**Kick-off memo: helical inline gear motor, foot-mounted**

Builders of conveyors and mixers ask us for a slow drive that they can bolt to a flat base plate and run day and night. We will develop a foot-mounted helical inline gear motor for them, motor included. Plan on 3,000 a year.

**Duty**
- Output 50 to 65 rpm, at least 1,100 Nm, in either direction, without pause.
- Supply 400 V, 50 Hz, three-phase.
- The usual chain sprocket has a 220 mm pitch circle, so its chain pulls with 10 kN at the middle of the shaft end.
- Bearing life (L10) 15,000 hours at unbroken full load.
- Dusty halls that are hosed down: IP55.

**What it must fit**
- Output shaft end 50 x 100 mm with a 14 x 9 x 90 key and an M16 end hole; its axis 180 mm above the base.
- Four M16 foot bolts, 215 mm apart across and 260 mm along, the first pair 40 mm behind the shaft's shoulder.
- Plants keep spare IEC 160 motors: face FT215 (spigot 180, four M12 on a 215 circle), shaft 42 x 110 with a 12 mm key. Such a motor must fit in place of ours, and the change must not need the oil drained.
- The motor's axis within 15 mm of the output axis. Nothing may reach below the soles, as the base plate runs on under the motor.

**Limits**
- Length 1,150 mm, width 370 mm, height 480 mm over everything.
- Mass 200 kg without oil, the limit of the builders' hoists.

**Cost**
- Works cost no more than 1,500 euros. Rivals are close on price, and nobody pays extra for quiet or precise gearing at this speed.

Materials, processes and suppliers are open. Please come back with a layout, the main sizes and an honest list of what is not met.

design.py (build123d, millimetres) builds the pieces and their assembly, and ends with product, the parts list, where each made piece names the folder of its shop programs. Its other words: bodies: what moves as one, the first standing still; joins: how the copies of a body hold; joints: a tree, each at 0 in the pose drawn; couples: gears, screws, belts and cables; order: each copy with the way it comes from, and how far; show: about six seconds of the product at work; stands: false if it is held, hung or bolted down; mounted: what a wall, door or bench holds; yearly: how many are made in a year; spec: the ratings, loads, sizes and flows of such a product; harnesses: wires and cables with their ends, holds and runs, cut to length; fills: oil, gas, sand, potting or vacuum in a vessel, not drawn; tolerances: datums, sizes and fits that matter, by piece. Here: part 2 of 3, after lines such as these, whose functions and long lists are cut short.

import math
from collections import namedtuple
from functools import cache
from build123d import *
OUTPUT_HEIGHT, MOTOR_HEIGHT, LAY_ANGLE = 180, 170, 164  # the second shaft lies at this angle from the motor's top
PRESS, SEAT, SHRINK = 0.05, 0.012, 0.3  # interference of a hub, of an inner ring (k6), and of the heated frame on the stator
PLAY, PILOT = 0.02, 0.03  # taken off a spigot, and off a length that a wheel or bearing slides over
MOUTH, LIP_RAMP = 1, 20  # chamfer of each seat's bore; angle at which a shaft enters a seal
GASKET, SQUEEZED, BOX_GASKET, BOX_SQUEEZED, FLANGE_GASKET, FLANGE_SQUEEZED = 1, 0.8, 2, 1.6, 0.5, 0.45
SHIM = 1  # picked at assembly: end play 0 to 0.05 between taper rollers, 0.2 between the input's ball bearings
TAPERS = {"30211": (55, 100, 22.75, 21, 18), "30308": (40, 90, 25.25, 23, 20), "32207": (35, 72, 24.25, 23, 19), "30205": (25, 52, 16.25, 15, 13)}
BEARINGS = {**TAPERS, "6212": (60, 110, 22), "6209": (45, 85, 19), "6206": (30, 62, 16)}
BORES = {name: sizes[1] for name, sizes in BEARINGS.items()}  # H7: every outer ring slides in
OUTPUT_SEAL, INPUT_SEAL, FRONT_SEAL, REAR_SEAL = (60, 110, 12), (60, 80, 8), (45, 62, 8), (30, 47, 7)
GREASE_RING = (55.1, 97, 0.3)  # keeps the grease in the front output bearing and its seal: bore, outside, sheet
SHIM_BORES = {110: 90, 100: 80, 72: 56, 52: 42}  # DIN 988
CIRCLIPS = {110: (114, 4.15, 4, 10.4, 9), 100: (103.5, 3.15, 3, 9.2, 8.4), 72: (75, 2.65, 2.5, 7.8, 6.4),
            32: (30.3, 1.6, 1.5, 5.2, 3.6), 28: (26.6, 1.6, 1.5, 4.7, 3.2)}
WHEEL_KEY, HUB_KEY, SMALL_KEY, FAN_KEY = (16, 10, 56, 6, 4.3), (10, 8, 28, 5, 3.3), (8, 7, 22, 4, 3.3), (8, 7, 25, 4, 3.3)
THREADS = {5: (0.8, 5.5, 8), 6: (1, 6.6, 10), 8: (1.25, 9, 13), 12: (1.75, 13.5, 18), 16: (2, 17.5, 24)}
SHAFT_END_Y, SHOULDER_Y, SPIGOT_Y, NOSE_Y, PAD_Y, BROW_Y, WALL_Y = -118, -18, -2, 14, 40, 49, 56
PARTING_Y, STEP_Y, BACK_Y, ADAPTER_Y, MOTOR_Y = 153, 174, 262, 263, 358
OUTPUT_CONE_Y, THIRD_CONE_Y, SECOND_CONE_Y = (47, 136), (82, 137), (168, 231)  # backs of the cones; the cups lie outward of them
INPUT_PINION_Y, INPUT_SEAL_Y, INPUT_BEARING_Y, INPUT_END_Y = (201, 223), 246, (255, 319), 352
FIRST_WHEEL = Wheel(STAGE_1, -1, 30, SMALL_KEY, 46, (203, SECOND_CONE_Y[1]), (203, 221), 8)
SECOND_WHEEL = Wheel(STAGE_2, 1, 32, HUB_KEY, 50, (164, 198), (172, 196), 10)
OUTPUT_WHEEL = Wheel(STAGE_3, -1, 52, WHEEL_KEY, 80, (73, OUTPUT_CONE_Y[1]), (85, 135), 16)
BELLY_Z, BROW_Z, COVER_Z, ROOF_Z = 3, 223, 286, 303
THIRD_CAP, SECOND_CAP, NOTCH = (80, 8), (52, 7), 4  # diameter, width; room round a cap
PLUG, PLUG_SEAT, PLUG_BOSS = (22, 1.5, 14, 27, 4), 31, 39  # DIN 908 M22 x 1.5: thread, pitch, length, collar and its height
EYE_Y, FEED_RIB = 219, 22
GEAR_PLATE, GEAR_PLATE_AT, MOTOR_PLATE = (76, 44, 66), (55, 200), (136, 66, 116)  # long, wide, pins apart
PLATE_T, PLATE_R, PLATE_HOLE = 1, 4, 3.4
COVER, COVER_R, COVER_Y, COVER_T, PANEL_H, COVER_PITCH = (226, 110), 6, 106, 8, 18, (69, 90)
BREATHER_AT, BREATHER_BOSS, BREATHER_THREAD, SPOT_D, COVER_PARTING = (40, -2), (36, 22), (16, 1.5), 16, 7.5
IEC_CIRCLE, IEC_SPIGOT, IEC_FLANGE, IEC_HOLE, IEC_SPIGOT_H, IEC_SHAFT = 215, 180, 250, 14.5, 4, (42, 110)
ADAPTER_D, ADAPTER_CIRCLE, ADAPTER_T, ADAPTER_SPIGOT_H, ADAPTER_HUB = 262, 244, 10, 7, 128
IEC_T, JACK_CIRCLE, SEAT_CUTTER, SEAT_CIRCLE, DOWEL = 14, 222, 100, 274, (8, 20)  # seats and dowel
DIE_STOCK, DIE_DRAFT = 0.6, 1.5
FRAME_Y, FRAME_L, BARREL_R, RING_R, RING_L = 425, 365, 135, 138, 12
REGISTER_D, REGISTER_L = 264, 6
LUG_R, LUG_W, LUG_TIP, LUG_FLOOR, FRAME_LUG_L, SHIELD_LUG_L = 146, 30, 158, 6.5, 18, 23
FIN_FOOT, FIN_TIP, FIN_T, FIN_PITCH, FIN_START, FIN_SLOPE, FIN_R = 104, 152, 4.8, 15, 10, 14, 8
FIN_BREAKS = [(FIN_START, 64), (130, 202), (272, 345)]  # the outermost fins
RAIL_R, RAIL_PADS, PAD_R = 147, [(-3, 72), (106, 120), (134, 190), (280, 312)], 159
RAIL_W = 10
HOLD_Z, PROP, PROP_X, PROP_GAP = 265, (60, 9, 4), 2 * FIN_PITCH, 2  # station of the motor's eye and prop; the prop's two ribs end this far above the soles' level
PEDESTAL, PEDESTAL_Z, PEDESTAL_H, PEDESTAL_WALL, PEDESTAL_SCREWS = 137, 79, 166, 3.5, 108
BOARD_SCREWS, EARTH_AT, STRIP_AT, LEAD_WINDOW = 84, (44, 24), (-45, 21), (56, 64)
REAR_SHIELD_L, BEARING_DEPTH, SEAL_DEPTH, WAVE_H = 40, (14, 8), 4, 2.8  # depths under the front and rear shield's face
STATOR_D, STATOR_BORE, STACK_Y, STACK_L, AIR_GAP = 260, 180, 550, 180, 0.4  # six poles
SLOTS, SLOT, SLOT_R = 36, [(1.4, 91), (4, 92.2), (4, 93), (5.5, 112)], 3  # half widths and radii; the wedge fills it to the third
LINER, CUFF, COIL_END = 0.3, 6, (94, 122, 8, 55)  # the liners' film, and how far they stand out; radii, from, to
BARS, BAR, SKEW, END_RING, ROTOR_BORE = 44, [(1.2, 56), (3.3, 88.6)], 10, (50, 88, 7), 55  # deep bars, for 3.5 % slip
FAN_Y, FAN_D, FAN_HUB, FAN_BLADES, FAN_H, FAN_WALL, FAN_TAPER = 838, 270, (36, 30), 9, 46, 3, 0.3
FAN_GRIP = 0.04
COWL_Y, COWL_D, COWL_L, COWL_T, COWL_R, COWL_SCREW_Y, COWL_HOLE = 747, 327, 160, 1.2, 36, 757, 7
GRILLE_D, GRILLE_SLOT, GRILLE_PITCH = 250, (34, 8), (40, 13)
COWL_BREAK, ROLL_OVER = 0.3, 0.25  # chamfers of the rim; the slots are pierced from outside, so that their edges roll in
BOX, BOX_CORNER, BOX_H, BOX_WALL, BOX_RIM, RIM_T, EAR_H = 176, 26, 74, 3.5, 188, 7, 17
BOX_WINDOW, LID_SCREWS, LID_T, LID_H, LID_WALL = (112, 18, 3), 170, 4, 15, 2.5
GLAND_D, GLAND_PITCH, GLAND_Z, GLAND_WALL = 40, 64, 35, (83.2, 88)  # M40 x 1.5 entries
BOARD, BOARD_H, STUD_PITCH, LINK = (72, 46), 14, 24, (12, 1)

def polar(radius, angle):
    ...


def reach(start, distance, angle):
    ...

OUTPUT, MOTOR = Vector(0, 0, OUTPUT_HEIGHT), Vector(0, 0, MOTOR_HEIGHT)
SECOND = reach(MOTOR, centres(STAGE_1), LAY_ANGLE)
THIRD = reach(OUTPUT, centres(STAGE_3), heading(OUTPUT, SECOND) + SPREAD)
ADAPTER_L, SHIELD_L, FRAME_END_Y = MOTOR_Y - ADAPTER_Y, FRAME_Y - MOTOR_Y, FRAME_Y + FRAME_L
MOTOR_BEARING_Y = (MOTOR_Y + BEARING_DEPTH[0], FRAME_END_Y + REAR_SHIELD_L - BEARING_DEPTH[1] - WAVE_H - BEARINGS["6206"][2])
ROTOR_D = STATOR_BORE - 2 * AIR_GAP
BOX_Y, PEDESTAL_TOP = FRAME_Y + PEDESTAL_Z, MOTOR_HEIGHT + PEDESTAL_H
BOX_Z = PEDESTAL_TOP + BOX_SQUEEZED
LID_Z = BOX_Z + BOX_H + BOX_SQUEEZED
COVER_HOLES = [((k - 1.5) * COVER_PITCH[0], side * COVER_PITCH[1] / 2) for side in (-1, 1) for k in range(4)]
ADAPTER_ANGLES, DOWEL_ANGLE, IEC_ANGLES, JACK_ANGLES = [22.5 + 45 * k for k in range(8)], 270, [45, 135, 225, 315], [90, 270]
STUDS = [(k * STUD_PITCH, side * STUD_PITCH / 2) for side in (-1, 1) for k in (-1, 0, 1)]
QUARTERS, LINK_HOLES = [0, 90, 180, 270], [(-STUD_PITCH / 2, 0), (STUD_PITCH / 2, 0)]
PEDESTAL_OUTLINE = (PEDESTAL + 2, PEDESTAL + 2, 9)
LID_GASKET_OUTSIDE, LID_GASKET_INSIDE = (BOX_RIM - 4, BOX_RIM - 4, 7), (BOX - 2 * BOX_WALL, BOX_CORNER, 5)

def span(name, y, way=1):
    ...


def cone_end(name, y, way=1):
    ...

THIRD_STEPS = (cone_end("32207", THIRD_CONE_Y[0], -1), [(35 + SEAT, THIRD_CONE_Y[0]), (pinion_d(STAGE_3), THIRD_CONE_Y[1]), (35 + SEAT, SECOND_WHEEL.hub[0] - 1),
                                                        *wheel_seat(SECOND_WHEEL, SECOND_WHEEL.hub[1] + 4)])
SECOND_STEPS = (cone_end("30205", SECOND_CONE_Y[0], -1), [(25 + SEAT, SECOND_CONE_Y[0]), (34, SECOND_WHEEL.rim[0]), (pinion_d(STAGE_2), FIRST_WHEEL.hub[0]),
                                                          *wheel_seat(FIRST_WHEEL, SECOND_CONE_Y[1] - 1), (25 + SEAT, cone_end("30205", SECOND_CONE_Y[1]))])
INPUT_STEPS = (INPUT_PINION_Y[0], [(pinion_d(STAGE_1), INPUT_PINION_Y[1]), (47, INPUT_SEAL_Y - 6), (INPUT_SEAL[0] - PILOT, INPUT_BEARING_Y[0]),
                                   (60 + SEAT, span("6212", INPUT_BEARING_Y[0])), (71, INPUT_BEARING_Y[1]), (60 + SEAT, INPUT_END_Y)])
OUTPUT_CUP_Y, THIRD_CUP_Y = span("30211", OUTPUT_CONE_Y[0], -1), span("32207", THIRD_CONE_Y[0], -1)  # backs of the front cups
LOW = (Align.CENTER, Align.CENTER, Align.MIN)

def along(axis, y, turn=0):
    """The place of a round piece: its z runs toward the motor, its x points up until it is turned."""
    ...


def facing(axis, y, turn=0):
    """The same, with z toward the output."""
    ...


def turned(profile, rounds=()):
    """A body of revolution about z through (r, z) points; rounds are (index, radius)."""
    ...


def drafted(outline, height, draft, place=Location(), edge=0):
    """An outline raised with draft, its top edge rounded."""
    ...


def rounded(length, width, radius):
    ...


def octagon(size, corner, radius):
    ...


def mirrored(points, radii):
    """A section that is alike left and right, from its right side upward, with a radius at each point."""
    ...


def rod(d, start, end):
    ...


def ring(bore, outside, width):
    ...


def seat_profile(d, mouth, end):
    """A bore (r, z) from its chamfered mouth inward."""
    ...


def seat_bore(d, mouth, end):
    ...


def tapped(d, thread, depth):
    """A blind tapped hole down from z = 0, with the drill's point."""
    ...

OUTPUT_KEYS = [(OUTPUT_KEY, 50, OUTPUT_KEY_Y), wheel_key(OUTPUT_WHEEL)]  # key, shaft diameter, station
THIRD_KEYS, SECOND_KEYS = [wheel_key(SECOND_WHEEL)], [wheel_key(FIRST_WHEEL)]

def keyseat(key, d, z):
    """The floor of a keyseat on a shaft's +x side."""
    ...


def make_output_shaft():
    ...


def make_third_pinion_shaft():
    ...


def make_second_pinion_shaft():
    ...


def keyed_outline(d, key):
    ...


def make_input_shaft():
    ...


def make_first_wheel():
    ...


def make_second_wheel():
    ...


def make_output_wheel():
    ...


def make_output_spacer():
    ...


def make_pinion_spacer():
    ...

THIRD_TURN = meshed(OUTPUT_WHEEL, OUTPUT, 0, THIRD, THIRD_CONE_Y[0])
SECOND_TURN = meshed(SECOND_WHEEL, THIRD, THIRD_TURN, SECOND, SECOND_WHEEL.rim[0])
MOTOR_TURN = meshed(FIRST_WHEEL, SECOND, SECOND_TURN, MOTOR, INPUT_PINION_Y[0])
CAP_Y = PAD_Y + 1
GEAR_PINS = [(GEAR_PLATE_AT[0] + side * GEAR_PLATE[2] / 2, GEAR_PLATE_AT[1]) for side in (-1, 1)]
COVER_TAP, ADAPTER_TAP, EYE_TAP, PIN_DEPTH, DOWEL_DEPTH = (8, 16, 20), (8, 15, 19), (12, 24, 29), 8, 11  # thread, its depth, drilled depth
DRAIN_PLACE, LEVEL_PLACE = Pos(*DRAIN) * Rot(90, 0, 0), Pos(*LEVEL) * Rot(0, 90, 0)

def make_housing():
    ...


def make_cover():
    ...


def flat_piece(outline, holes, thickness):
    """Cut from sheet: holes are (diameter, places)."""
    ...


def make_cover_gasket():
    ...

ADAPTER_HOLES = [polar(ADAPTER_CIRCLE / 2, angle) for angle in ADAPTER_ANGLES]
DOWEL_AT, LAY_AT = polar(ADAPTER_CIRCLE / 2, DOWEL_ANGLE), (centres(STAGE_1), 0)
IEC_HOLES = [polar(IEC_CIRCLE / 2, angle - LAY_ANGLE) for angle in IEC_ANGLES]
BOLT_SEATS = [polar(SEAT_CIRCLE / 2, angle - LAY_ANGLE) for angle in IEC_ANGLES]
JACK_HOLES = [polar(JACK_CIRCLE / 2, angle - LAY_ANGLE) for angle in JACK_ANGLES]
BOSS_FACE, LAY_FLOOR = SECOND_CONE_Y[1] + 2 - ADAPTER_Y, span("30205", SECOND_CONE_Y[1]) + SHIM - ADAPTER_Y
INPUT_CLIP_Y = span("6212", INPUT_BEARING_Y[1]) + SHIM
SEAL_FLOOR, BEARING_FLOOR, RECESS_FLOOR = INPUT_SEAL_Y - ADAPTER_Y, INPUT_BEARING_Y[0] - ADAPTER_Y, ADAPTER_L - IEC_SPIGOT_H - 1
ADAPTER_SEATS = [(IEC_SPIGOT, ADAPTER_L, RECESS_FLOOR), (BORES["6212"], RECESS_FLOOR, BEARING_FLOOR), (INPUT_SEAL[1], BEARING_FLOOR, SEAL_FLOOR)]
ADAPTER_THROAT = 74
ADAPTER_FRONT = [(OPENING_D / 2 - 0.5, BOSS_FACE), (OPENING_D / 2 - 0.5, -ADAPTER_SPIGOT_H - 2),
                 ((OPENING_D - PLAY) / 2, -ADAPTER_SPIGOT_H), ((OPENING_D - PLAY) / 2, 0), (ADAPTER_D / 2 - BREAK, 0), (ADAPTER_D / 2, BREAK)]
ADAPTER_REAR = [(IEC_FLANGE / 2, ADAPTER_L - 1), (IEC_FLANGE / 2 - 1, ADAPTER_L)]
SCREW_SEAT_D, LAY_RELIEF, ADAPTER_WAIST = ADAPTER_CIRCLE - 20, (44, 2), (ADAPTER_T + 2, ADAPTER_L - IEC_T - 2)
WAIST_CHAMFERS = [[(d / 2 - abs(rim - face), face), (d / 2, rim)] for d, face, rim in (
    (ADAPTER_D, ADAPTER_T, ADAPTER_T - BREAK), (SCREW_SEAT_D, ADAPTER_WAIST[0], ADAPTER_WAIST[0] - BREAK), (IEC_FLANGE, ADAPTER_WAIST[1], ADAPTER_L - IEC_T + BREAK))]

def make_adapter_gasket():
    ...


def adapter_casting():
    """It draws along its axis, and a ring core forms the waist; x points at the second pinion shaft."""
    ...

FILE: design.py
def make_adapter():
    with BuildPart() as adapter:
        add(adapter_casting())
        add(turned([(0, BOSS_FACE), *ADAPTER_FRONT, (ADAPTER_D / 2, ADAPTER_L / 2), (IEC_FLANGE / 2, ADAPTER_L / 2), *ADAPTER_REAR, (0, ADAPTER_L)]), mode=Mode.INTERSECT)
        add([rod(ADAPTER_THROAT, BOSS_FACE, SEAL_FLOOR), *[seat_bore(*seat) for seat in ADAPTER_SEATS]], mode=Mode.SUBTRACT)
        add(Pos(0, 0, INPUT_CLIP_Y - ADAPTER_Y) * rod(CIRCLIPS[110][0], 0, CIRCLIPS[110][1]), mode=Mode.SUBTRACT)
        add(Pos(0, 0, ADAPTER_T) * ring(SCREW_SEAT_D, ADAPTER_D + 10, 5), mode=Mode.SUBTRACT)  # seats of the screws
        add([turned([face, rim, (rim[0], face[1])]) for face, rim in WAIST_CHAMFERS], mode=Mode.SUBTRACT)
        add([Pos(*at, ADAPTER_L - IEC_T) * rod(SEAT_CUTTER, -6, 0) for at in BOLT_SEATS], mode=Mode.SUBTRACT)
        with Locations(LAY_AT):
            add([seat_bore(BORES["30205"], BOSS_FACE, LAY_FLOOR), rod(LAY_RELIEF[0], LAY_FLOOR, LAY_FLOOR + LAY_RELIEF[1])], mode=Mode.SUBTRACT)
        add([Pos(*at) * rod(THREADS[8][1], 0, ADAPTER_T) for at in ADAPTER_HOLES] + [Pos(*DOWEL_AT) * rod(DOWEL[0], 0, ADAPTER_T)], mode=Mode.SUBTRACT)
        add([Pos(*at, ADAPTER_L) * rod(d, -IEC_T - 4, 0) for d, places in ((IEC_HOLE, IEC_HOLES), (6, JACK_HOLES)) for at in places], mode=Mode.SUBTRACT)
    return adapter.part


def rating_plate(length, width, pins):
    return flat_piece(rounded(length, width, PLATE_R), [(PLATE_HOLE, [(-pins / 2, 0), (pins / 2, 0)])], PLATE_T)


def make_gear_plate():
    return rating_plate(*GEAR_PLATE)


def make_motor_plate():
    return rating_plate(*MOTOR_PLATE)


# ---------------------------------------------------------------- Motor

def outward(angle, radius, z, across=0):
    """A place on the frame: x runs along the motor, z points outward."""
    return Rot(0, 0, angle) * Plane((radius, across, z), (0, 0, 1), (1, 0, 0)).location


def on_pedestal(x, y, height=PEDESTAL_H):
    """A place in the pedestal, from its middle: x across the motor, y along it."""
    return outward(0, height, PEDESTAL_Z + y, x)


def corners(size):
    return [(x * size / 2, y * size / 2) for x in (-1, 1) for y in (-1, 1)]


LUG_HOLES = [polar(LUG_R, angle) for angle in QUARTERS]
BOARD_HOLES = [(-BOARD_SCREWS / 2, 0), (BOARD_SCREWS / 2, 0)]
PEDESTAL_TAP, PEDESTAL_HOLES = (5, 16, 20), [*corners(PEDESTAL_SCREWS), *BOARD_HOLES, EARTH_AT]
PLATE_Z, TOP_LUG_TAP, COWL_TAP, STRIP_HOLE = 178, (12, 38, 42), (5, 13, 17), (2.2, 10)
MOTOR_PINS = [outward(90, FIN_TIP, PLATE_Z + side * MOTOR_PLATE[2] / 2) for side in (-1, 1)]
MOTOR_EYE = outward(0, PEDESTAL_H, HOLD_Z)
COWL_PLACES = [outward(angle + 45, COWL_D / 2, COWL_SCREW_Y - FRAME_Y) for angle in QUARTERS]
SEAT_START, COWL_SEAT = STACK_Y - FRAME_Y, COWL_Y - FRAME_Y - 2  # the shoulders of stator and cowl
SEAT_MIDDLE, OUTSIDE_R = SEAT_START + STACK_L / 2, COWL_D / 2 + 12
# What the lathe takes off the frame: the front face and register, the rear face, register and stator seat, the cowl's seat
FRAME_CUTS = [[(0, -1), (OUTSIDE_R, -1), (OUTSIDE_R, 0), (REGISTER_D / 2, 0), (REGISTER_D / 2, REGISTER_L + 1), (0, REGISTER_L + 1)],
              [(0, SEAT_START), (STATOR_D / 2, SEAT_START), (STATOR_D / 2, FRAME_L - REGISTER_L - 1), (REGISTER_D / 2, FRAME_L - REGISTER_L - 1),
               (REGISTER_D / 2, FRAME_L), (OUTSIDE_R, FRAME_L), (OUTSIDE_R, FRAME_L + 1), (0, FRAME_L + 1)],
              [(COWL_D / 2 - 0.1, COWL_SEAT), (OUTSIDE_R, COWL_SEAT), (OUTSIDE_R, FRAME_L), (COWL_D / 2 - 0.1, FRAME_L)]]


def frame_cores():
    """The two tapered cores of the barrel meet in the middle of the stator's seat"""
    r = STATOR_D / 2
    return (turned([(0, -DIE_STOCK), (r + 1.4, -DIE_STOCK), (r - 0.7, SEAT_START), (r - 1.5, SEAT_MIDDLE), (0, SEAT_MIDDLE)]),
            turned([(0, SEAT_MIDDLE), (r - 1.5, SEAT_MIDDLE), (r - 0.5, SEAT_START + STACK_L + 2), (r + 0.4, SEAT_START + STACK_L + 6),
                    (r + 1.4, FRAME_L + DIE_STOCK), (0, FRAME_L + DIE_STOCK)]))


def lug_hollow(length):
    return drafted(rounded(18.5, LUG_W - 8, 3), length - LUG_FLOOR, 2, Pos(LUG_R - 1.3, 0) * Rot(180, 0, 0))


def lug_pins(length, through):
    """The cores of the lugs, down from their joint face at z = 0: a hollow, and the screw's hole in its floor"""
    hole = Pos(LUG_R, 0) * turned([(0, 1 - length + LUG_FLOOR), (7.1, 1 - length + LUG_FLOOR), (THREADS[12][1] / 2, -length - through), (0, -length - through)])
    return [Rot(0, 0, angle) * (lug_hollow(length) + hole) for angle in QUARTERS]


def frame_pins():
    """The cores at the front and at the rear; the top front lug has a blind hole, and is relieved inside the register."""
    ends, length = (Location((0, 0, -DIE_STOCK), (180, 0, 0)), Pos(0, 0, FRAME_L + DIE_STOCK)), FRAME_LUG_L + DIE_STOCK
    front, rear = [[place * pin for pin in lug_pins(length, 2)] for place in ends]
    blind = Pos(*LUG_HOLES[0]) * turned([(0, -DIE_STOCK), (4.9, -DIE_STOCK), (4.1, TOP_LUG_TAP[2]), (0, TOP_LUG_TAP[2])])
    relief = drafted(rounded(12, 16, 2.5), TOP_LUG_TAP[2] + 6, 1, Pos(REGISTER_D / 2 - 6.2, 0, -DIE_STOCK))
    return [blind, relief, ends[0] * lug_hollow(length), *front[1:]], rear


def lead_window():
    return drafted(rounded(LEAD_WINDOW[1], LEAD_WINDOW[0], 8), 20, 3, on_pedestal(0, 0, BARREL_R + 1) * Rot(180, 0, 0))


@cache
def fin(length):
    """Its front end slopes back, and both corners are round."""
    with BuildPart() as blade:
        with BuildSketch(Plane.XZ) as side:
            Trapezoid(length, FIN_TIP - FIN_FOOT, 90 - FIN_SLOPE, 88, align=(Align.CENTER, Align.MIN))
            fillet(side.vertices().group_by(Axis.Y)[-1], FIN_R)
        extrude(amount=FIN_T, both=True)
        add(drafted(rounded(length + 2 * FIN_T, FIN_T, 2), FIN_TIP - FIN_FOOT + 1, 1), mode=Mode.INTERSECT)
    return blade.part


@cache
def frame_casting():
    """x points at the terminal box; each bank of fins draws along its own slide."""
    s, end = DIE_STOCK, FRAME_L - RING_L - 8
    with BuildPart() as pedestal:
        add(drafted(rounded(*PEDESTAL_OUTLINE), PEDESTAL_H - FIN_FOOT, 1, on_pedestal(0, 0, FIN_FOOT)))
        inside = PEDESTAL - 2 * PEDESTAL_WALL
        add(drafted(rounded(inside, inside, 5), PEDESTAL_H - FIN_FOOT, DIE_DRAFT, on_pedestal(0, 0) * Rot(180, 0, 0)), mode=Mode.SUBTRACT)
        for at in [*PEDESTAL_HOLES, STRIP_AT]:
            add(on_pedestal(*at) * turned([(0, 0), (4.5, 0), (5.7, FIN_FOOT - PEDESTAL_H), (0, FIN_FOOT - PEDESTAL_H)]))
    features = [pedestal.part, drafted(rounded(2 * TOP_LUG_TAP[2] + 9, 19, 3), LUG_TIP - BARREL_R + 3, 1, outward(0, BARREL_R - 6, 0), 2)]  # the top lug runs on inside
    for angle in QUARTERS:
        first = FIN_START if angle else PEDESTAL_Z + PEDESTAL / 2 + 12
        for k in range(-5, 6):
            runs = FIN_BREAKS if abs(k) == 5 else [(FIN_START, end)] if abs(k) > 1 else [(32, FRAME_L - 48)]
            for start, stop in [(max(a, first), b) for a, b in runs if b > first]:
                features.append(outward(angle, FIN_FOOT, (start + stop) / 2, k * FIN_PITCH) * fin(stop - start))
        for z in (0, FRAME_L):
            features.append(drafted(rounded(2 * (FRAME_LUG_L + s) + 1, LUG_W + 1, 3), LUG_TIP - BARREL_R + 6, 1, outward(angle, BARREL_R - 6, z), 2))
        pads = [(-3, FRAME_L + 3, RAIL_R), *[(a, b, PAD_R) for a, b in RAIL_PADS], (COWL_Y - FRAME_Y, FRAME_L + 3, COWL_D / 2 + s)]
        for start, stop, top in pads:
            width = RAIL_W - 2 * (top == RAIL_R)
            features.append(drafted(rounded(stop - start, width, 1.6), top - BARREL_R + 2, DIE_DRAFT, outward(angle + 45, BARREL_R - 2, (start + stop) / 2)))
    features += [place * rod(RAIL_W, -COWL_TAP[2] - 3, s) for place in COWL_PLACES]
    features += [place * turned([(0, 0), (4, 0), (5, BARREL_R - FIN_TIP - 2), (0, BARREL_R - FIN_TIP - 2)]) for place in MOTOR_PINS]
    features.append(MOTOR_EYE * turned([(0, 0), (15, 0), (15.8, BARREL_R - PEDESTAL_H - 3), (0, BARREL_R - PEDESTAL_H - 3)]))
    features += [drafted(rounded(*PROP), MOTOR_HEIGHT - PROP_GAP - FIN_FOOT, 1, outward(180, FIN_FOOT, HOLD_Z, side * PROP_X), 1) for side in (-1, 1)]
    with BuildPart() as frame:
        add(turned([(0, -s), (RING_R, -s), (RING_R, RING_L - 4), (BARREL_R, RING_L), (BARREL_R, FRAME_L - RING_L), (RING_R, FRAME_L - RING_L + 4), (RING_R, FRAME_L + s), (0, FRAME_L + s)]))
        add(features)
        add(rod(2 * COWL_D, -s, FRAME_L + s), mode=Mode.INTERSECT)
        add([*frame_cores(), *sum(frame_pins(), []), lead_window()], mode=Mode.SUBTRACT)
        add(MOTOR_EYE * turned([(0, 0), (4.9, 0), (4.1, -EYE_TAP[2]), (0, -EYE_TAP[2])]), mode=Mode.SUBTRACT)  # cores the eye's boss
    return frame.part


def make_frame():
    holes = [on_pedestal(*at) * tapped(*PEDESTAL_TAP) for at in PEDESTAL_HOLES]
    holes += [on_pedestal(*STRIP_AT) * rod(STRIP_HOLE[0], -STRIP_HOLE[1], 0), Pos(*LUG_HOLES[0]) * Rot(180, 0, 0) * tapped(*TOP_LUG_TAP)]
    holes += [place * rod(3, -PIN_DEPTH, 0) for place in MOTOR_PINS]
    holes.append(MOTOR_EYE * tapped(*EYE_TAP))
    holes += [place * tapped(*COWL_TAP) for place in COWL_PLACES]
    with BuildPart() as frame:
        add(frame_casting())
        add([turned(cut) for cut in FRAME_CUTS], mode=Mode.SUBTRACT)
        add(holes, mode=Mode.SUBTRACT)
    return frame.part


# Shields: length, bearing, seal, depth and width of the bearing's seat; the rear bearing floats
FLANGE_SHIELD = (SHIELD_L, BORES["6209"], FRONT_SEAL[1], BEARING_DEPTH[0], BEARINGS["6209"][2] + MOUTH)
REAR_SHIELD = (REAR_SHIELD_L, BORES["6206"], REAR_SEAL[1], BEARING_DEPTH[1], BEARINGS["6206"][2] + WAVE_H + MOUTH)
FLANGE_HOLES, FLANGE_TAP, SHIELD_WALL = [polar(IEC_CIRCLE / 2, angle) for angle in IEC_ANGLES], (12, 29, 34), 4.4


def flange_pins():
    return [Pos(*at) * turned([(0, -DIE_STOCK), (4.7, -DIE_STOCK), (3.7, FLANGE_TAP[2] - 1), (0, FLANGE_TAP[2] - 1)]) for at in FLANGE_HOLES]


def shield_casting(shield):
    """A ribbed cup with four lugs, open toward +z; z = 0 is its outer face."""
    length, bearing, seal, depth, seat = shield
    s, hub, r, end = DIE_STOCK, depth + seat, REGISTER_D / 2, length + REGISTER_L
    flanged = shield == FLANGE_SHIELD
    with BuildSketch() as lug:
        with Locations((LUG_TIP, 0)):
            RectangleRounded(LUG_TIP - r + 1, LUG_W, 4, align=(Align.MAX, Align.CENTER))
    with BuildPart() as cup:
        add(turned([(seal / 2 - s, -s), (r - 1, -s), (BARREL_R, length - RING_L), (RING_R - 0.3, length - RING_L + 3), (RING_R, length + s), (r + s + 0.3, length + s),
                    (r + s, end), (r - 3, end), (r - 4.7, SHIELD_WALL), (bearing / 2 + 5, SHIELD_WALL), (bearing / 2 + 4, hub), (bearing / 2 - s, hub),
                    (bearing / 2 - s - 1, depth + s), (seal / 2 - s - 0.5, depth + s)], [(1, 5), (8, 2), (9, 2)]))
        add(turned([(seal / 2 + 3, -s), (bearing / 2 + 1.5, -s), (bearing / 2 - 1, depth - 6), (seal / 2 + 4, depth - 6)]), mode=Mode.SUBTRACT)  # thins the hub's root
        with Locations(*LUG_HOLES):  # a scallop under each screw's head
            add(turned([(0, -s), (14.5, -s), (13.5, length - SHIELD_LUG_L), (0, length - SHIELD_LUG_L)]), mode=Mode.SUBTRACT)
        with PolarLocations(0, 4):
            add(drafted(lug.sketch, SHIELD_LUG_L + s, DIE_DRAFT, Pos(0, 0, length + s) * Rot(180, 0, 0), 1.5))
        with PolarLocations(0, 8, start_angle=22.5):
            add(drafted(rounded(r - bearing / 2 - 4, 3.8, 1.4), hub - SHIELD_WALL - 3, 1.5, Pos((r + bearing / 2) / 2 - 0.5, 0, SHIELD_WALL - 1)))
        add([Pos(0, 0, length + s) * pin for pin in lug_pins(SHIELD_LUG_L + s, 0)], mode=Mode.SUBTRACT)
        if flanged:
            add(turned([(IEC_SPIGOT / 2 - 5, 0), (IEC_SPIGOT / 2 - 4.5, -IEC_SPIGOT_H), (IEC_SPIGOT / 2 + s, -IEC_SPIGOT_H), (IEC_SPIGOT / 2 + 1, 0)]))
            with Locations(*FLANGE_HOLES):
                add(turned([(0, 0), (11.5, 0), (10, FLANGE_TAP[2] + 6), (0, FLANGE_TAP[2] + 6)]))
            add(flange_pins(), mode=Mode.SUBTRACT)
    return cup.part


def spigot_cut(d, face, tip):
    """What the lathe takes off round a spigot, which has a lead-in."""
    r, lead = d / 2, math.copysign(0.8, tip - face)
    return [(r, face), (OUTSIDE_R, face), (OUTSIDE_R, tip), (r - 0.8, tip), (r, tip - lead)]


def shield_cuts(shield):
    length, bearing, seal, depth, seat = shield
    bores = [(0, -DIE_STOCK), *seat_profile(seal, -DIE_STOCK, depth), *seat_profile(bearing, depth + seat, depth)[::-1], (0, depth + seat)]
    flange = [spigot_cut(IEC_SPIGOT, 0, -IEC_SPIGOT_H)] if shield == FLANGE_SHIELD else []  # IEC FT215: spigot 180 j6, four M12 on 215
    return [bores, spigot_cut(REGISTER_D - PLAY, length, length + REGISTER_L), *flange]


def end_shield(shield):
    with BuildPart() as part:
        add(shield_casting(shield))
        add([turned(cut) for cut in shield_cuts(shield)], mode=Mode.SUBTRACT)
        if shield == FLANGE_SHIELD:
            add([Pos(*at) * Rot(180, 0, 0) * tapped(*FLANGE_TAP) for at in FLANGE_HOLES], mode=Mode.SUBTRACT)
    return part.part


def make_flange_shield():
    return end_shield(FLANGE_SHIELD)


def make_rear_shield():
    return end_shield(REAR_SHIELD)


def slot_ring(count, section):
    with BuildSketch() as slots:
        with PolarLocations(0, count):
            add(section)
    return slots.sketch


def make_stator_core(stock=0):
    with BuildPart() as core:
        with BuildSketch():
            Circle((STATOR_D + SHRINK) / 2 + stock)
            Circle(STATOR_BORE / 2, mode=Mode.SUBTRACT)
            add(slot_ring(SLOTS, mirrored([(SLOT[0][0], STATOR_BORE / 2 - 1), *SLOT], [0, 0, 0, 0, SLOT_R])), mode=Mode.SUBTRACT)
        extrude(amount=STACK_L)
    return core.part


def coil_side():
    return mirrored([(SLOT[2][0] - LINER, SLOT[2][1]), (SLOT[3][0] - LINER, SLOT[3][1] - LINER)], [0, SLOT_R - LINER])


def make_slot_liner():
    return drafted(mirrored(SLOT[2:], [0, SLOT_R]) - coil_side(), STACK_L + 2 * CUFF, 0)


def make_slot_wedge():
    return drafted(mirrored(SLOT[:3], []), STACK_L + 2 * CUFF, 0)


PTC, PTC_PROUD, PTC_PLACES = (3, 8), 2, [polar(108, angle) for angle in (-20, -40, -60)]  # one bead in each phase


def make_winding():
    # The coil ends hold their phase papers and lacing
    inner, outer, near, far = COIL_END
    with BuildPart() as winding:
        extrude(Pos(0, 0, -near - 6) * slot_ring(SLOTS, coil_side()), amount=STACK_L + 2 * near + 12)
        for z in (-far, STACK_L + near):
            add(turned([(inner, z), (outer, z), (outer, z + far - near), (inner, z + far - near)], [(k, 5) for k in range(4)]))
        add([Pos(*at, -far - PTC_PROUD) * rod(PTC[0], 0, PTC[1]) for at in PTC_PLACES], mode=Mode.SUBTRACT)
    return winding.part


def rotor_bars():
    return [Solid.extrude_linear_with_rotation(face, (0, 0, 0), (0, 0, STACK_L), SKEW) for face in slot_ring(BARS, mirrored(BAR, [1, 3])).faces()]


def make_rotor_core(stock=0):
    with BuildPart() as core:
        add(ring(ROTOR_BORE - 2 * stock, ROTOR_D + 2 * stock, STACK_L))
        add(rotor_bars(), mode=Mode.SUBTRACT)
    return core.part


def cage_rings():
    inner, outer, high = END_RING
    return [turned([(inner, z), (outer + 1, z), (outer, z + way * high), (inner + 1, z + way * high)]) for z, way in ((0, -1), (STACK_L, 1))]


def make_rotor_cage():
    with BuildPart() as cage:
        add([*cage_rings(), *rotor_bars()])
    return cage.part


def make_fan():
    hub, length = FAN_HUB
    with BuildPart() as fan:
        add(turned([(0, 0), (FAN_D / 2, 0), (FAN_D / 2 - 0.1, FAN_WALL), (hub / 2 + 0.5, FAN_WALL), (hub / 2, length), (0, length)], [(3, 1.5)]))
        add(drafted(rounded(14, FAN_KEY[0] + 7.5, 3), length, 0.6, Pos(14, 0)))  # wall round the keyway
        with PolarLocations(0, FAN_BLADES, start_angle=180):
            add(drafted(rounded(FAN_D / 2 - 62, FAN_WALL, 1.2), FAN_H - FAN_WALL, 0.8, Pos(FAN_D / 4 + 29, 0, FAN_WALL)))
            add(drafted(rounded(50, 2.2, 0.8), 12, 1, Pos(hub / 2 + 23, 0, FAN_WALL)))
        with BuildSketch(Plane.XY.offset(length)):  # tapers to the shaft's size
            add(keyed_outline(28 + 2 * FAN_TAPER, (FAN_KEY[0] + 2 * FAN_TAPER, *FAN_KEY[1:])))
        extrude(amount=-length, taper=math.degrees(math.atan(FAN_TAPER / length)), mode=Mode.SUBTRACT)
        with PolarLocations(14 - FAN_GRIP, 3, start_angle=60):  # straight crush ribs keep it square on the shaft
            Box(1, 1.5, length, align=(Align.MIN, Align.CENTER, Align.MIN))
    return fan.part


GRILLE = [(i * GRILLE_PITCH[0], j * GRILLE_PITCH[1]) for i in range(-3, 4) for j in range(-9, 10)
          if math.hypot(abs(i) * GRILLE_PITCH[0] + GRILLE_SLOT[0] / 2, j * GRILLE_PITCH[1]) < GRILLE_D / 2]


def cowl_form(grown=0):
    """The cowl's inside, or its outside if grown by the sheet; the rim lies at z = 0."""
    r, top = COWL_D / 2 + grown, COWL_L - COWL_T + grown
    return turned([(0, 0), (r, 0), (r, top), (0, top)], [(2, COWL_R + grown)])


def make_cowl():
    with BuildPart() as cowl:
        add(cowl_form(COWL_T))
        add(cowl_form(), mode=Mode.SUBTRACT)
        with BuildSketch(Plane.XY.offset(COWL_L)):
            with Locations(*GRILLE):
                SlotOverall(*GRILLE_SLOT)
        extrude(amount=-COWL_T, mode=Mode.SUBTRACT)
        chamfer(cowl.faces().sort_by(Axis.Z)[-1].inner_wires().edges(), ROLL_OVER)
        chamfer(cowl.edges().group_by(Axis.Z)[0], COWL_BREAK)
        add([outward(angle + 45, COWL_D / 2, COWL_SCREW_Y - COWL_Y) * rod(COWL_HOLE, -2, 3) for angle in QUARTERS], mode=Mode.SUBTRACT)
    return cowl.part


# ---------------------------------------------------------------- Terminal box

LID_TAP, BOX_FLOOR, GLAND_PLACES = 6, 4, [-GLAND_PITCH / 2, GLAND_PITCH / 2]


def box_room():
    return drafted(octagon(BOX - 2 * BOX_WALL, BOX_CORNER - 2, 5), BOX_H - BOX_FLOOR, 1.2, Pos(0, 0, BOX_H) * Rot(180, 0, 0), 2)


def entry_slide(reach_out=20):
    """The seat of the entries and their two holes."""
    with BuildPart() as slide:
        with Locations((GLAND_WALL[1], 0, 0)):
            Box(reach_out, 2 * GLAND_PITCH + 2, BOX_H - RIM_T - 1, align=(Align.MIN, Align.CENTER, Align.MIN))
        with Locations(*[Location((GLAND_WALL[1], y, GLAND_Z), (0, -90, 0)) for y in GLAND_PLACES]):
            Cone(GLAND_D / 2 + 0.5, GLAND_D / 2 + 0.1, 7, align=LOW)
        add(box_room(), mode=Mode.SUBTRACT)
    return slide.part


def box_window():
    return drafted(octagon(*BOX_WINDOW), BOX_FLOOR, 3, Pos(0, 0, BOX_FLOOR) * Rot(180, 0, 0))


def box_casting():
    top, tip = Pos(0, 0, BOX_H) * Rot(180, 0, 0), BOX_RIM / 2 - 1
    with BuildSketch() as ear:
        Polygon((tip, tip), (tip - 22, tip), (tip - 36, tip - 14), (tip - 14, tip - 36), (tip, tip - 22), align=None)
        fillet(ear.vertices(), 8)
    with BuildPart() as box:
        add(drafted(octagon(BOX, BOX_CORNER, 6), BOX_H, 1, top, 2))
        add(drafted(rounded(BOX_RIM - 6, BOX_RIM - 6, 7), RIM_T, DIE_DRAFT, top))
        with PolarLocations(0, 4):
            add(drafted(ear.sketch, EAR_H, DIE_DRAFT, top, 1.5))
        add(drafted(rounded(8, 2 * GLAND_PITCH - 4, 2), BOX_H - 3, 1, Pos(GLAND_WALL[1] - 2, 0) * top))  # pad for the entries
        add([box_room(), box_window(), entry_slide()], mode=Mode.SUBTRACT)
        with PolarLocations(LID_SCREWS / math.sqrt(2), 4, start_angle=45):  # each ear is cored from below
            add(drafted(rounded(6, 14, 2.5), EAR_H - 4, 3, Pos(-9, 0, BOX_H - EAR_H)), mode=Mode.SUBTRACT)
            add(turned([(0, BOX_H - EAR_H), (2.2, BOX_H - EAR_H), (1.8, BOX_H), (0, BOX_H)]), mode=Mode.SUBTRACT)
        with Locations(*corners(PEDESTAL_SCREWS)):
            Cone(3, THREADS[5][1] / 2, BOX_FLOOR, align=LOW, mode=Mode.SUBTRACT)
    return box.part


def make_terminal_box():
    with BuildPart() as box:
        add(box_casting())
        with Locations(*[(*at, BOX_H) for at in corners(LID_SCREWS)]):
            Hole(LID_TAP / 2, EAR_H)
    return box.part


def lid_room():
    return drafted(octagon(BOX - 2 * BOX_WALL, BOX_CORNER, 4), LID_H - LID_WALL, 10, edge=1.5)


def make_lid():
    with BuildPart() as lid:
        add(drafted(rounded(BOX_RIM - 2, BOX_RIM - 2, 8), LID_T, 3, edge=1))
        add(drafted(octagon(BOX - 1.5, BOX_CORNER + 1.5, 6), LID_H, 10, edge=2))
        add(lid_room(), mode=Mode.SUBTRACT)
        with Locations(*corners(LID_SCREWS)):
            Cone(3.3, 3.55, LID_T, align=LOW, mode=Mode.SUBTRACT)
    return lid.part


def make_lid_gasket():
    return flat_piece(rounded(*LID_GASKET_OUTSIDE) - octagon(*LID_GASKET_INSIDE), [(THREADS[6][1], corners(LID_SCREWS))], BOX_GASKET)


def make_box_gasket():
    return flat_piece(rounded(*PEDESTAL_OUTLINE) - octagon(*BOX_WINDOW), [(THREADS[5][1], corners(PEDESTAL_SCREWS))], BOX_GASKET)


STUD_POCKET, BOARD_EAR, STUD_WASHER, STUD_SPRING, STUD_NUT_H, LUG_T = 9, 7, (6.4, 12, 1.6), (6.1, 11.8, 1.6), 5.2, 0.8
# On each stud: washer, nut, the winding's lug, nut; then link, washer, spring washer and nut, under which the supply goes
LUG_Z = BOARD_H + STUD_WASHER[2] + STUD_NUT_H
LINK_Z = LUG_Z + LUG_T + STUD_NUT_H
SPRING_Z = LINK_Z + LINK[1] + STUD_WASHER[2]


def stud_pocket():
    with BuildSketch() as pocket:
        RegularPolygon(THREADS[6][2] / 2 + 0.35, 6, major_radius=False)
    return drafted(pocket.sketch, STUD_POCKET, 1)


def make_terminal_board():
    with BuildPart() as board:
        add(drafted(rounded(*BOARD, 4), BOARD_H, DIE_DRAFT))
        add(drafted(rounded(BOARD_SCREWS + 14, 16, 6), BOARD_EAR, DIE_DRAFT))
        with Locations(*STUDS):  # each stud's head is sunk, and kept from turning
            add(stud_pocket(), mode=Mode.SUBTRACT)
            Cone(3.1, 3.4, BOARD_H, align=LOW, mode=Mode.SUBTRACT)
        with Locations(*BOARD_HOLES):
            Cone(2.75, 2.95, BOARD_EAR, align=LOW, mode=Mode.SUBTRACT)
    return board.part


def make_link():
    with BuildSketch() as outline:
        SlotOverall(STUD_PITCH + LINK[0], LINK[0])
    return flat_piece(outline.sketch, [(THREADS[6][1], LINK_HOLES)], LINK[1])


# ---------------------------------------------------------------- Bought parts

def ball_bearing(bore, outside, width):
    """Inner and outer ring."""
    r, top, mean, rim = bore / 2, outside / 2, (bore + outside) / 4, (outside - bore) / 10
    inner = [(r, 1), (r + 1, 0), (mean - rim, 0), (mean - rim, 0.17 * width), (mean + rim - 0.05, 0.17 * width)]
    outer = [(top, 1), (top - 1, 0), (mean + rim, 0), (mean + rim, 0.6), (mean - rim + 0.05, 0.6), (mean - rim + 0.05, 0.15 * width), (mean + rim, 0.15 * width)]
    return [turned([*half, *[(x, width - z) for x, z in half[::-1]]]) for half in (inner, outer)]


def taper_bearing(bore, outside, width, cone, cup):
    """Cone and cup; the cone's back lies on z = 0."""
    r, top, high, lip, slope = bore / 2, outside / 2, (outside - bore) / 2, width - cup, 0.25
    race, corner, rollers = top - 0.2 * high, 0.08 * high, cone - 2.5
    inner = [(r, corner), (r + corner, 0), (r + 0.45 * high, 0), (r + 0.45 * high, lip), (race - 0.04, lip),
             (race - 0.04 - slope * (rollers - lip), rollers), (r + 0.25 * high, rollers), (r + 0.25 * high, cone), (r + 0.5, cone), (r, cone - 0.5)]
    outer = [(race, lip), (top, lip), (top, width - corner), (top - corner, width), (race - slope * cup, width)]
    return [turned(inner), turned(outer)]


def make_grease_ring():
    """Clamped behind the cone; its lip runs on the cup's face."""
    (bore, outside, sheet), lip = GREASE_RING, TAPERS["30211"][4] - TAPERS["30211"][2] + 0.05
    r = outside / 2
    return turned([(bore / 2, 0), (r - 3, 0), (r - sheet, -3), (r - sheet, lip), (r, lip), (r, sheet - 3), (r - 3 + sheet, sheet), (bore / 2, sheet)])


def make_shaft_seal(d, outside, width):
    """The air side lies on z = 0."""
    r, h = d / 2, (outside - d) / 2
    case = [(0.97, 0), (1, 0.1), (1, 0.9), (0.95, 1), (0.8, 1), (0.76, 0.28)]
    lips = [(0.45, 0.28), (0.36, 0.56), (0.4, 0.9), (0.23, 0.95), (0, 0.72), (0.2, 0.3), (0, 0.12), (0, 0.05), (0.3, 0.1), (0.45, 0.1), (0.5, 0)]
    return turned([(r + a * h, b * width) for a, b in case] + [(r + a * width, b * width) for a, b in lips])


def make_bore_cap(d, width):
    return turned([(0, 0.2), (d / 2 - 4, 0.2), (d / 2 - 3.4, 0), (d / 2 - 0.6, 0), (d / 2, 0.6), (d / 2, width), (d / 2 - 2, width), (d / 2 - 2, 2.5), (0, 2.5)])


def make_circlip(size):
    groove, _, thick, lug, back = CIRCLIPS[size]
    way = 1 if groove < size else -1  # a shaft's ring grows outward, a bore's inward
    with BuildPart() as clip:
        with BuildSketch():
            with Locations((0, way * 0.2 * back)):
                Circle(groove / 2 + way * 0.8 * back)
            with Locations((0, -groove / 2)):
                Rectangle(3 * lug, 2 * lug, mode=Mode.ADD if way > 0 else Mode.SUBTRACT)
            if way < 0:
                inside = Sketch() + faces()
                Circle(groove / 2, mode=Mode.REPLACE)
                add(inside, mode=Mode.SUBTRACT)
            else:
                Circle(groove / 2, mode=Mode.SUBTRACT)
            with Locations((0, -groove / 2)):
                Rectangle(lug, 3 * lug, mode=Mode.SUBTRACT)
            with Locations(*[(side * lug, -groove / 2 - way * 0.5 * lug) for side in (-1, 1)]):
                Circle(0.18 * lug, mode=Mode.SUBTRACT)
        extrude(amount=thick)
    return clip.part


def make_key(key):
    with BuildPart() as part:
        with BuildSketch():
            SlotOverall(key[2], key[0])
        extrude(amount=key[1])
        chamfer(part.edges().group_by(Axis.Z)[0] + part.edges().group_by(Axis.Z)[-1], key[0] / 28)
    return part.part


def hexagon(flats, start, end):
    with BuildPart() as part:
        with BuildSketch(Plane.XY.offset(start)):
            RegularPolygon(flats / 2, 6, major_radius=False)
        extrude(amount=end - start)
        r, c = flats / 2, 0.05 * flats
        add(turned([(0, start), (r - 0.1, start), (1.16 * r, start + c), (1.16 * r, end - c), (r - 0.1, end), (0, end)]), mode=Mode.INTERSECT)
    return part.part


def shank(d, length):
    return turned([(0, 0), (d / 2, 0), (d / 2, 0.1 * d - length), (0.4 * d, -length), (0, -length)])


def socket(flats, top, depth):
    with BuildPart() as part:
        with BuildSketch(Plane.XY.offset(top)):
            RegularPolygon(flats / 2, 6, major_radius=False)
        extrude(amount=-depth)
    return part.part


def make_hex_screw(d, length, head):
    with BuildPart() as screw:
        add([shank(d, length), hexagon(THREADS[d][2], 0, head)])
    return screw.part


def make_cap_screw(d, length, head, key):
    with BuildPart() as screw:
        add([shank(d, length), turned([(0, 0), (head / 2, 0), (head / 2, 0.9 * d), (head / 2 - 0.1 * d, d), (0, d)])])
        add(socket(key, d, 0.55 * d), mode=Mode.SUBTRACT)
    return screw.part


def make_pan_screw(d, length, head, high):
    with BuildPart() as screw:
        add([shank(d, length), turned([(0, 0), (head / 2, 0), (head / 2, high), (0, high)], [(2, 0.55 * high)])])
        with Locations((0, 0, high)):
            Box(0.55 * head, 0.1 * head, high, mode=Mode.SUBTRACT)
            Box(0.1 * head, 0.55 * head, high, mode=Mode.SUBTRACT)
    return screw.part


def make_set_screw(d, length):
    with BuildPart() as screw:
        add(shank(d, length))
        add(socket(d / 2, 0, d / 2), mode=Mode.SUBTRACT)
    return screw.part


def make_nut(d, flats, high):
    with BuildPart() as nut:
        add(hexagon(flats, 0, high))
        Hole(d / 2)
    return nut.part


def make_grooved_pin():
    with BuildPart() as pin:
        add([shank(3, 6), turned([(0, 0), (2.6, 0), (2.6, 1.8), (0, 1.8)], [(2, 1.6)])])
    return pin.part


def make_plug():
    d, _, length, collar, high = PLUG
    with BuildPart() as plug:
        add([shank(d, length), turned([(0, 0), (collar / 2, 0), (collar / 2, high - 0.5), (collar / 2 - 0.5, high), (0, high)])])
        add(socket(10, high, 7.5), mode=Mode.SUBTRACT)
    return plug.part


def make_breather():
    with BuildPart() as breather:
        add([shank(16, 11), rod(24, 0, 2), hexagon(19, 2, 11), rod(14, 11, 13), turned([(0, 13), (10, 13), (10, 23), (0, 23)], [(2, 1.5)])])
        add([rod(6, -11, 14), Pos(0, 0, 12) * Rot(0, 90, 0) * rod(1.6, -8, 8)], mode=Mode.SUBTRACT)
    return breather.part


def make_eye_bolt():
    with BuildPart() as eye:
        with Locations(Location((0, 0, 26), (90, 0, 0))):
            Torus(21, 6)
        split(bisect_by=Plane.XY.offset(1))
        add([shank(12, 20.5), turned([(0, 0), (15, 0), (15, 4.5), (3.5, 10), (0, 10)])])
    return eye.part


def make_gland():
    with BuildPart() as gland:
        add([rod(GLAND_D, -15, 0), rod(52, 0, 2), hexagon(53, 2, 12), rod(46, 12, 20), hexagon(53, 20, 44), turned([(0, 44), (26, 44), (26, 60), (0, 60)], [(2, 9)])])
        add([rod(30, -15, 50), rod(33, 54, 60), rod(24, 52, 54)], mode=Mode.SUBTRACT)  # a knock-out disc shuts it until it is used
    return gland.part


def make_blanking_plug():
    with BuildPart() as plug:
        add([rod(GLAND_D, -15, 0), turned([(0, 0), (27, 0), (27, 8), (0, 8)], [(2, 4)])])
        add([rod(32, -15, -2), socket(14, 8, 6)], mode=Mode.SUBTRACT)
    return plug.part


def make_wave_washer():
    def wave(radius):
        return Edge.make_spline([(*polar(radius, 10 * k), (WAVE_H - 0.7) / 2 * (1 + math.cos(k * math.pi / 6))) for k in range(36)], periodic=True)
    with BuildPart() as washer:
        extrude(Face.make_surface_from_curves(wave(26.15), wave(30.8)), amount=0.7, dir=(0, 0, 1))
    return washer.part


def make_terminal_strip():
    with BuildPart() as strip:
        Box(13, 5, 2.5, align=LOW)
        with GridLocations(11, 1, 2, 1):
            Box(5, 16.5, 6.5, align=LOW)
        with GridLocations(11, 8.4, 2, 2):
            Cylinder(2.4, 13, align=LOW)
        Hole(1.5)
    return strip.part


if __name__ == "__main__":
    on_cover, on_box, on_lid, on_board = Pos(0, COVER_Y, COVER_Z), Pos(0, BOX_Y, BOX_Z), Pos(0, BOX_Y, LID_Z), Pos(0, BOX_Y, PEDESTAL_TOP)
    on_frame, on_flange = along(MOTOR, FRAME_Y), along(MOTOR, ADAPTER_Y, LAY_ANGLE)
    rear_face = FRAME_END_Y + REAR_SHIELD_L
    lugs = [reach(MOTOR, LUG_R, angle) for angle in QUARTERS]
    entries = [on_box * Pos(0, y, GLAND_Z) * Rot(0, 90, 0) * Rot(0, 0, 90) for y in GLAND_PLACES]
    lock_washer, spring_washer, flange_washer, board_washer, serrated = 2.5, 2, 2.5, 1.6, 0.7
    rings = {name: (taper_bearing if name in TAPERS else ball_bearing)(*sizes) for name, sizes in BEARINGS.items()}

    seats = {"30211": [facing(OUTPUT, OUTPUT_CONE_Y[0])], "30308": [along(OUTPUT, OUTPUT_CONE_Y[1])],
             "32207": [facing(THIRD, THIRD_CONE_Y[0]), along(THIRD, THIRD_CONE_Y[1])],
             "30205": [facing(SECOND, SECOND_CONE_Y[0]), along(SECOND, SECOND_CONE_Y[1])],
             "6212": [along(MOTOR, y) for y in INPUT_BEARING_Y], "6209": [along(MOTOR, MOTOR_BEARING_Y[0])], "6206": [along(MOTOR, MOTOR_BEARING_Y[1])]}
    cover_seats = [on_cover * Pos(*at, COVER_T) for at in COVER_HOLES]
    adapter_seats = [on_flange * Pos(*at, ADAPTER_T) for at in ADAPTER_HOLES]
    flange_seats = [on_flange * Pos(*at, ADAPTER_L - IEC_T) * Rot(180, 0, 0) for at in IEC_HOLES]
    slots = [along(MOTOR, STACK_Y - CUFF, 360 * k / SLOTS) for k in range(SLOTS)]

    def keyed(axis, turn, key, d, y):
        return along(axis, y, turn) * keyseat(key, d, 0).location * make_key(key)

    def shim(size):
        return ring(SHIM_BORES[size], size - 0.1, SHIM)

    cover_screw, link, pin, liner, wedge = make_hex_screw(8, 25, 5.3), make_link(), make_grooved_pin(), make_slot_liner(), make_slot_wedge()
    assembly = Compound(children=[
        Location() * make_housing(),  # Housing-1
        Pos(0, COVER_Y, COVER_Z - GASKET) * make_cover_gasket(),  # Cover gasket-1
        on_cover * make_cover(),  # Cover-1
        *[seat * ring(8.1, 14.8, spring_washer) for seat in cover_seats + adapter_seats],  # Spring washer
        *[seat * Pos(0, 0, spring_washer) * cover_screw for seat in cover_seats],  # Cover screw
        on_cover * Pos(*BREATHER_AT, BREATHER_BOSS[1]) * make_breather(),  # Breather-1
        *[place * make_eye_bolt() for place in (Pos(0, EYE_Y, ROOF_Z) * Rot(0, 0, 90), on_frame * MOTOR_EYE)],  # Lifting eye
        *[place * ring(22.2, PLUG[3], 1.5) for place in (DRAIN_PLACE, LEVEL_PLACE)],  # Sealing ring
        *[place * Pos(0, 0, 1.5) * make_plug() for place in (DRAIN_PLACE, LEVEL_PLACE)],  # Oil plug
        Pos(*GEAR_PLATE_AT, ROOF_Z) * make_gear_plate(),  # Gear plate-1
        on_frame * outward(90, FIN_TIP, PLATE_Z) * make_motor_plate(),  # Motor plate-1
        *[Pos(*at, ROOF_Z + PLATE_T) * pin for at in GEAR_PINS],  # Plate pin
        *[on_frame * place * Pos(0, 0, PLATE_T) * pin for place in MOTOR_PINS],  # Plate pin
        along(OUTPUT, SHAFT_END_Y) * make_output_shaft(),  # Output shaft-1
        keyed(OUTPUT, 0, *OUTPUT_KEYS[0]),  # Output key-1
        keyed(OUTPUT, 0, *OUTPUT_KEYS[1]),  # Wheel key-1
        along(OUTPUT, OUTPUT_CONE_Y[0]) * make_grease_ring(),  # Grease ring-1
        along(OUTPUT, OUTPUT_CONE_Y[0] + GREASE_RING[2]) * make_output_spacer(),  # Output spacer-1
        along(OUTPUT, OUTPUT_WHEEL.hub[0]) * make_output_wheel(),  # Output wheel-1
        facing(OUTPUT, OUTPUT_CUP_Y) * shim(100),  # Output shim-1
        facing(OUTPUT, OUTPUT_CUP_Y - SHIM) * make_circlip(100),  # Output circlip-1
        along(OUTPUT, SPIGOT_Y) * make_shaft_seal(*OUTPUT_SEAL),  # Output seal-1
        along(THIRD, THIRD_STEPS[0], THIRD_TURN) * make_third_pinion_shaft(),  # Third pinion shaft-1
        along(THIRD, cone_end("32207", THIRD_CONE_Y[1])) * make_pinion_spacer(),  # Pinion spacer-1
        keyed(THIRD, THIRD_TURN, *THIRD_KEYS[0]),  # Hub key-1
        along(THIRD, SECOND_WHEEL.hub[0], THIRD_TURN) * make_second_wheel(),  # Second wheel-1
        along(THIRD, SECOND_WHEEL.hub[1]) * make_circlip(32),  # Wheel circlip-1
        facing(THIRD, THIRD_CUP_Y) * shim(72),  # Third shim-1
        facing(THIRD, THIRD_CUP_Y - SHIM) * make_circlip(72),  # Third circlip-1
        along(THIRD, CAP_Y) * make_bore_cap(*THIRD_CAP),  # Large bore cap-1
        along(SECOND, SECOND_STEPS[0], SECOND_TURN) * make_second_pinion_shaft(),  # Second pinion shaft-1
        keyed(SECOND, SECOND_TURN, *SECOND_KEYS[0]),  # Small key-1
        along(SECOND, FIRST_WHEEL.hub[0], SECOND_TURN) * make_first_wheel(),  # First wheel-1
        along(SECOND, span("30205", SECOND_CONE_Y[1])) * shim(52),  # Second shim-1
        along(SECOND, CAP_Y) * make_bore_cap(*SECOND_CAP),  # Small bore cap-1
        on_flange * Pos(0, 0, -FLANGE_GASKET) * make_adapter_gasket(),  # Adapter gasket-1
        on_flange * make_adapter(),  # Adapter-1
        on_flange * Pos(*DOWEL_AT, ADAPTER_T - DOWEL[1]) * rod(DOWEL[0], 0, DOWEL[1]),  # Dowel-1
        *[seat * Pos(0, 0, spring_washer) * cover_screw for seat in adapter_seats],  # Adapter screw
        *[on_flange * Pos(*at, ADAPTER_L - 30) * Rot(180, 0, 0) * make_set_screw(6, 30) for at in JACK_HOLES],  # Jack screw
        *[seat * ring(13, 24, flange_washer) for seat in flange_seats],  # Flange washer
        *[seat * Pos(0, 0, flange_washer + lock_washer) * make_hex_screw(12, 45, 7.5) for seat in flange_seats],  # Flange screw
        along(MOTOR, INPUT_STEPS[0], MOTOR_TURN) * make_input_shaft(),  # Input shaft-1
        along(MOTOR, INPUT_CLIP_Y - SHIM) * shim(110),  # Input shim-1
        along(MOTOR, INPUT_CLIP_Y) * make_circlip(110),  # Input circlip-1
        facing(MOTOR, INPUT_SEAL_Y + INPUT_SEAL[2]) * make_shaft_seal(*INPUT_SEAL),  # Input seal-1
        *[seat * rings["30211"][0] for seat in seats["30211"]],  # Bearing 30211 inner
        *[seat * rings["30211"][1] for seat in seats["30211"]],  # Bearing 30211 outer
        *[seat * rings["30308"][0] for seat in seats["30308"]],  # Bearing 30308 inner
        *[seat * rings["30308"][1] for seat in seats["30308"]],  # Bearing 30308 outer
        *[seat * rings["32207"][0] for seat in seats["32207"]],  # Bearing 32207 inner
        *[seat * rings["32207"][1] for seat in seats["32207"]],  # Bearing 32207 outer
        *[seat * rings["30205"][0] for seat in seats["30205"]],  # Bearing 30205 inner
        *[seat * rings["30205"][1] for seat in seats["30205"]],  # Bearing 30205 outer
        *[seat * rings["6212"][0] for seat in seats["6212"]],  # Bearing 6212 inner
        *[seat * rings["6212"][1] for seat in seats["6212"]],  # Bearing 6212 outer
        *[seat * rings["6209"][0] for seat in seats["6209"]],  # Bearing 6209 inner
        *[seat * rings["6209"][1] for seat in seats["6209"]],  # Bearing 6209 outer
        *[seat * rings["6206"][0] for seat in seats["6206"]],  # Bearing 6206 inner
        *[seat * rings["6206"][1] for seat in seats["6206"]],  # Bearing 6206 outer
        on_frame * make_frame(),  # Frame-1
        along(MOTOR, STACK_Y) * make_stator_core(),  # Stator core-1
        *[slot * liner for slot in slots],  # Slot liner
        *[slot * wedge for slot in slots],  # Slot wedge
        along(MOTOR, STACK_Y) * make_winding(),  # Winding-1
        *[along(MOTOR, STACK_Y - COIL_END[3] - PTC_PROUD) * Pos(*at) * rod(PTC[0], 0, PTC[1]) for at in PTC_PLACES],  # Thermistor
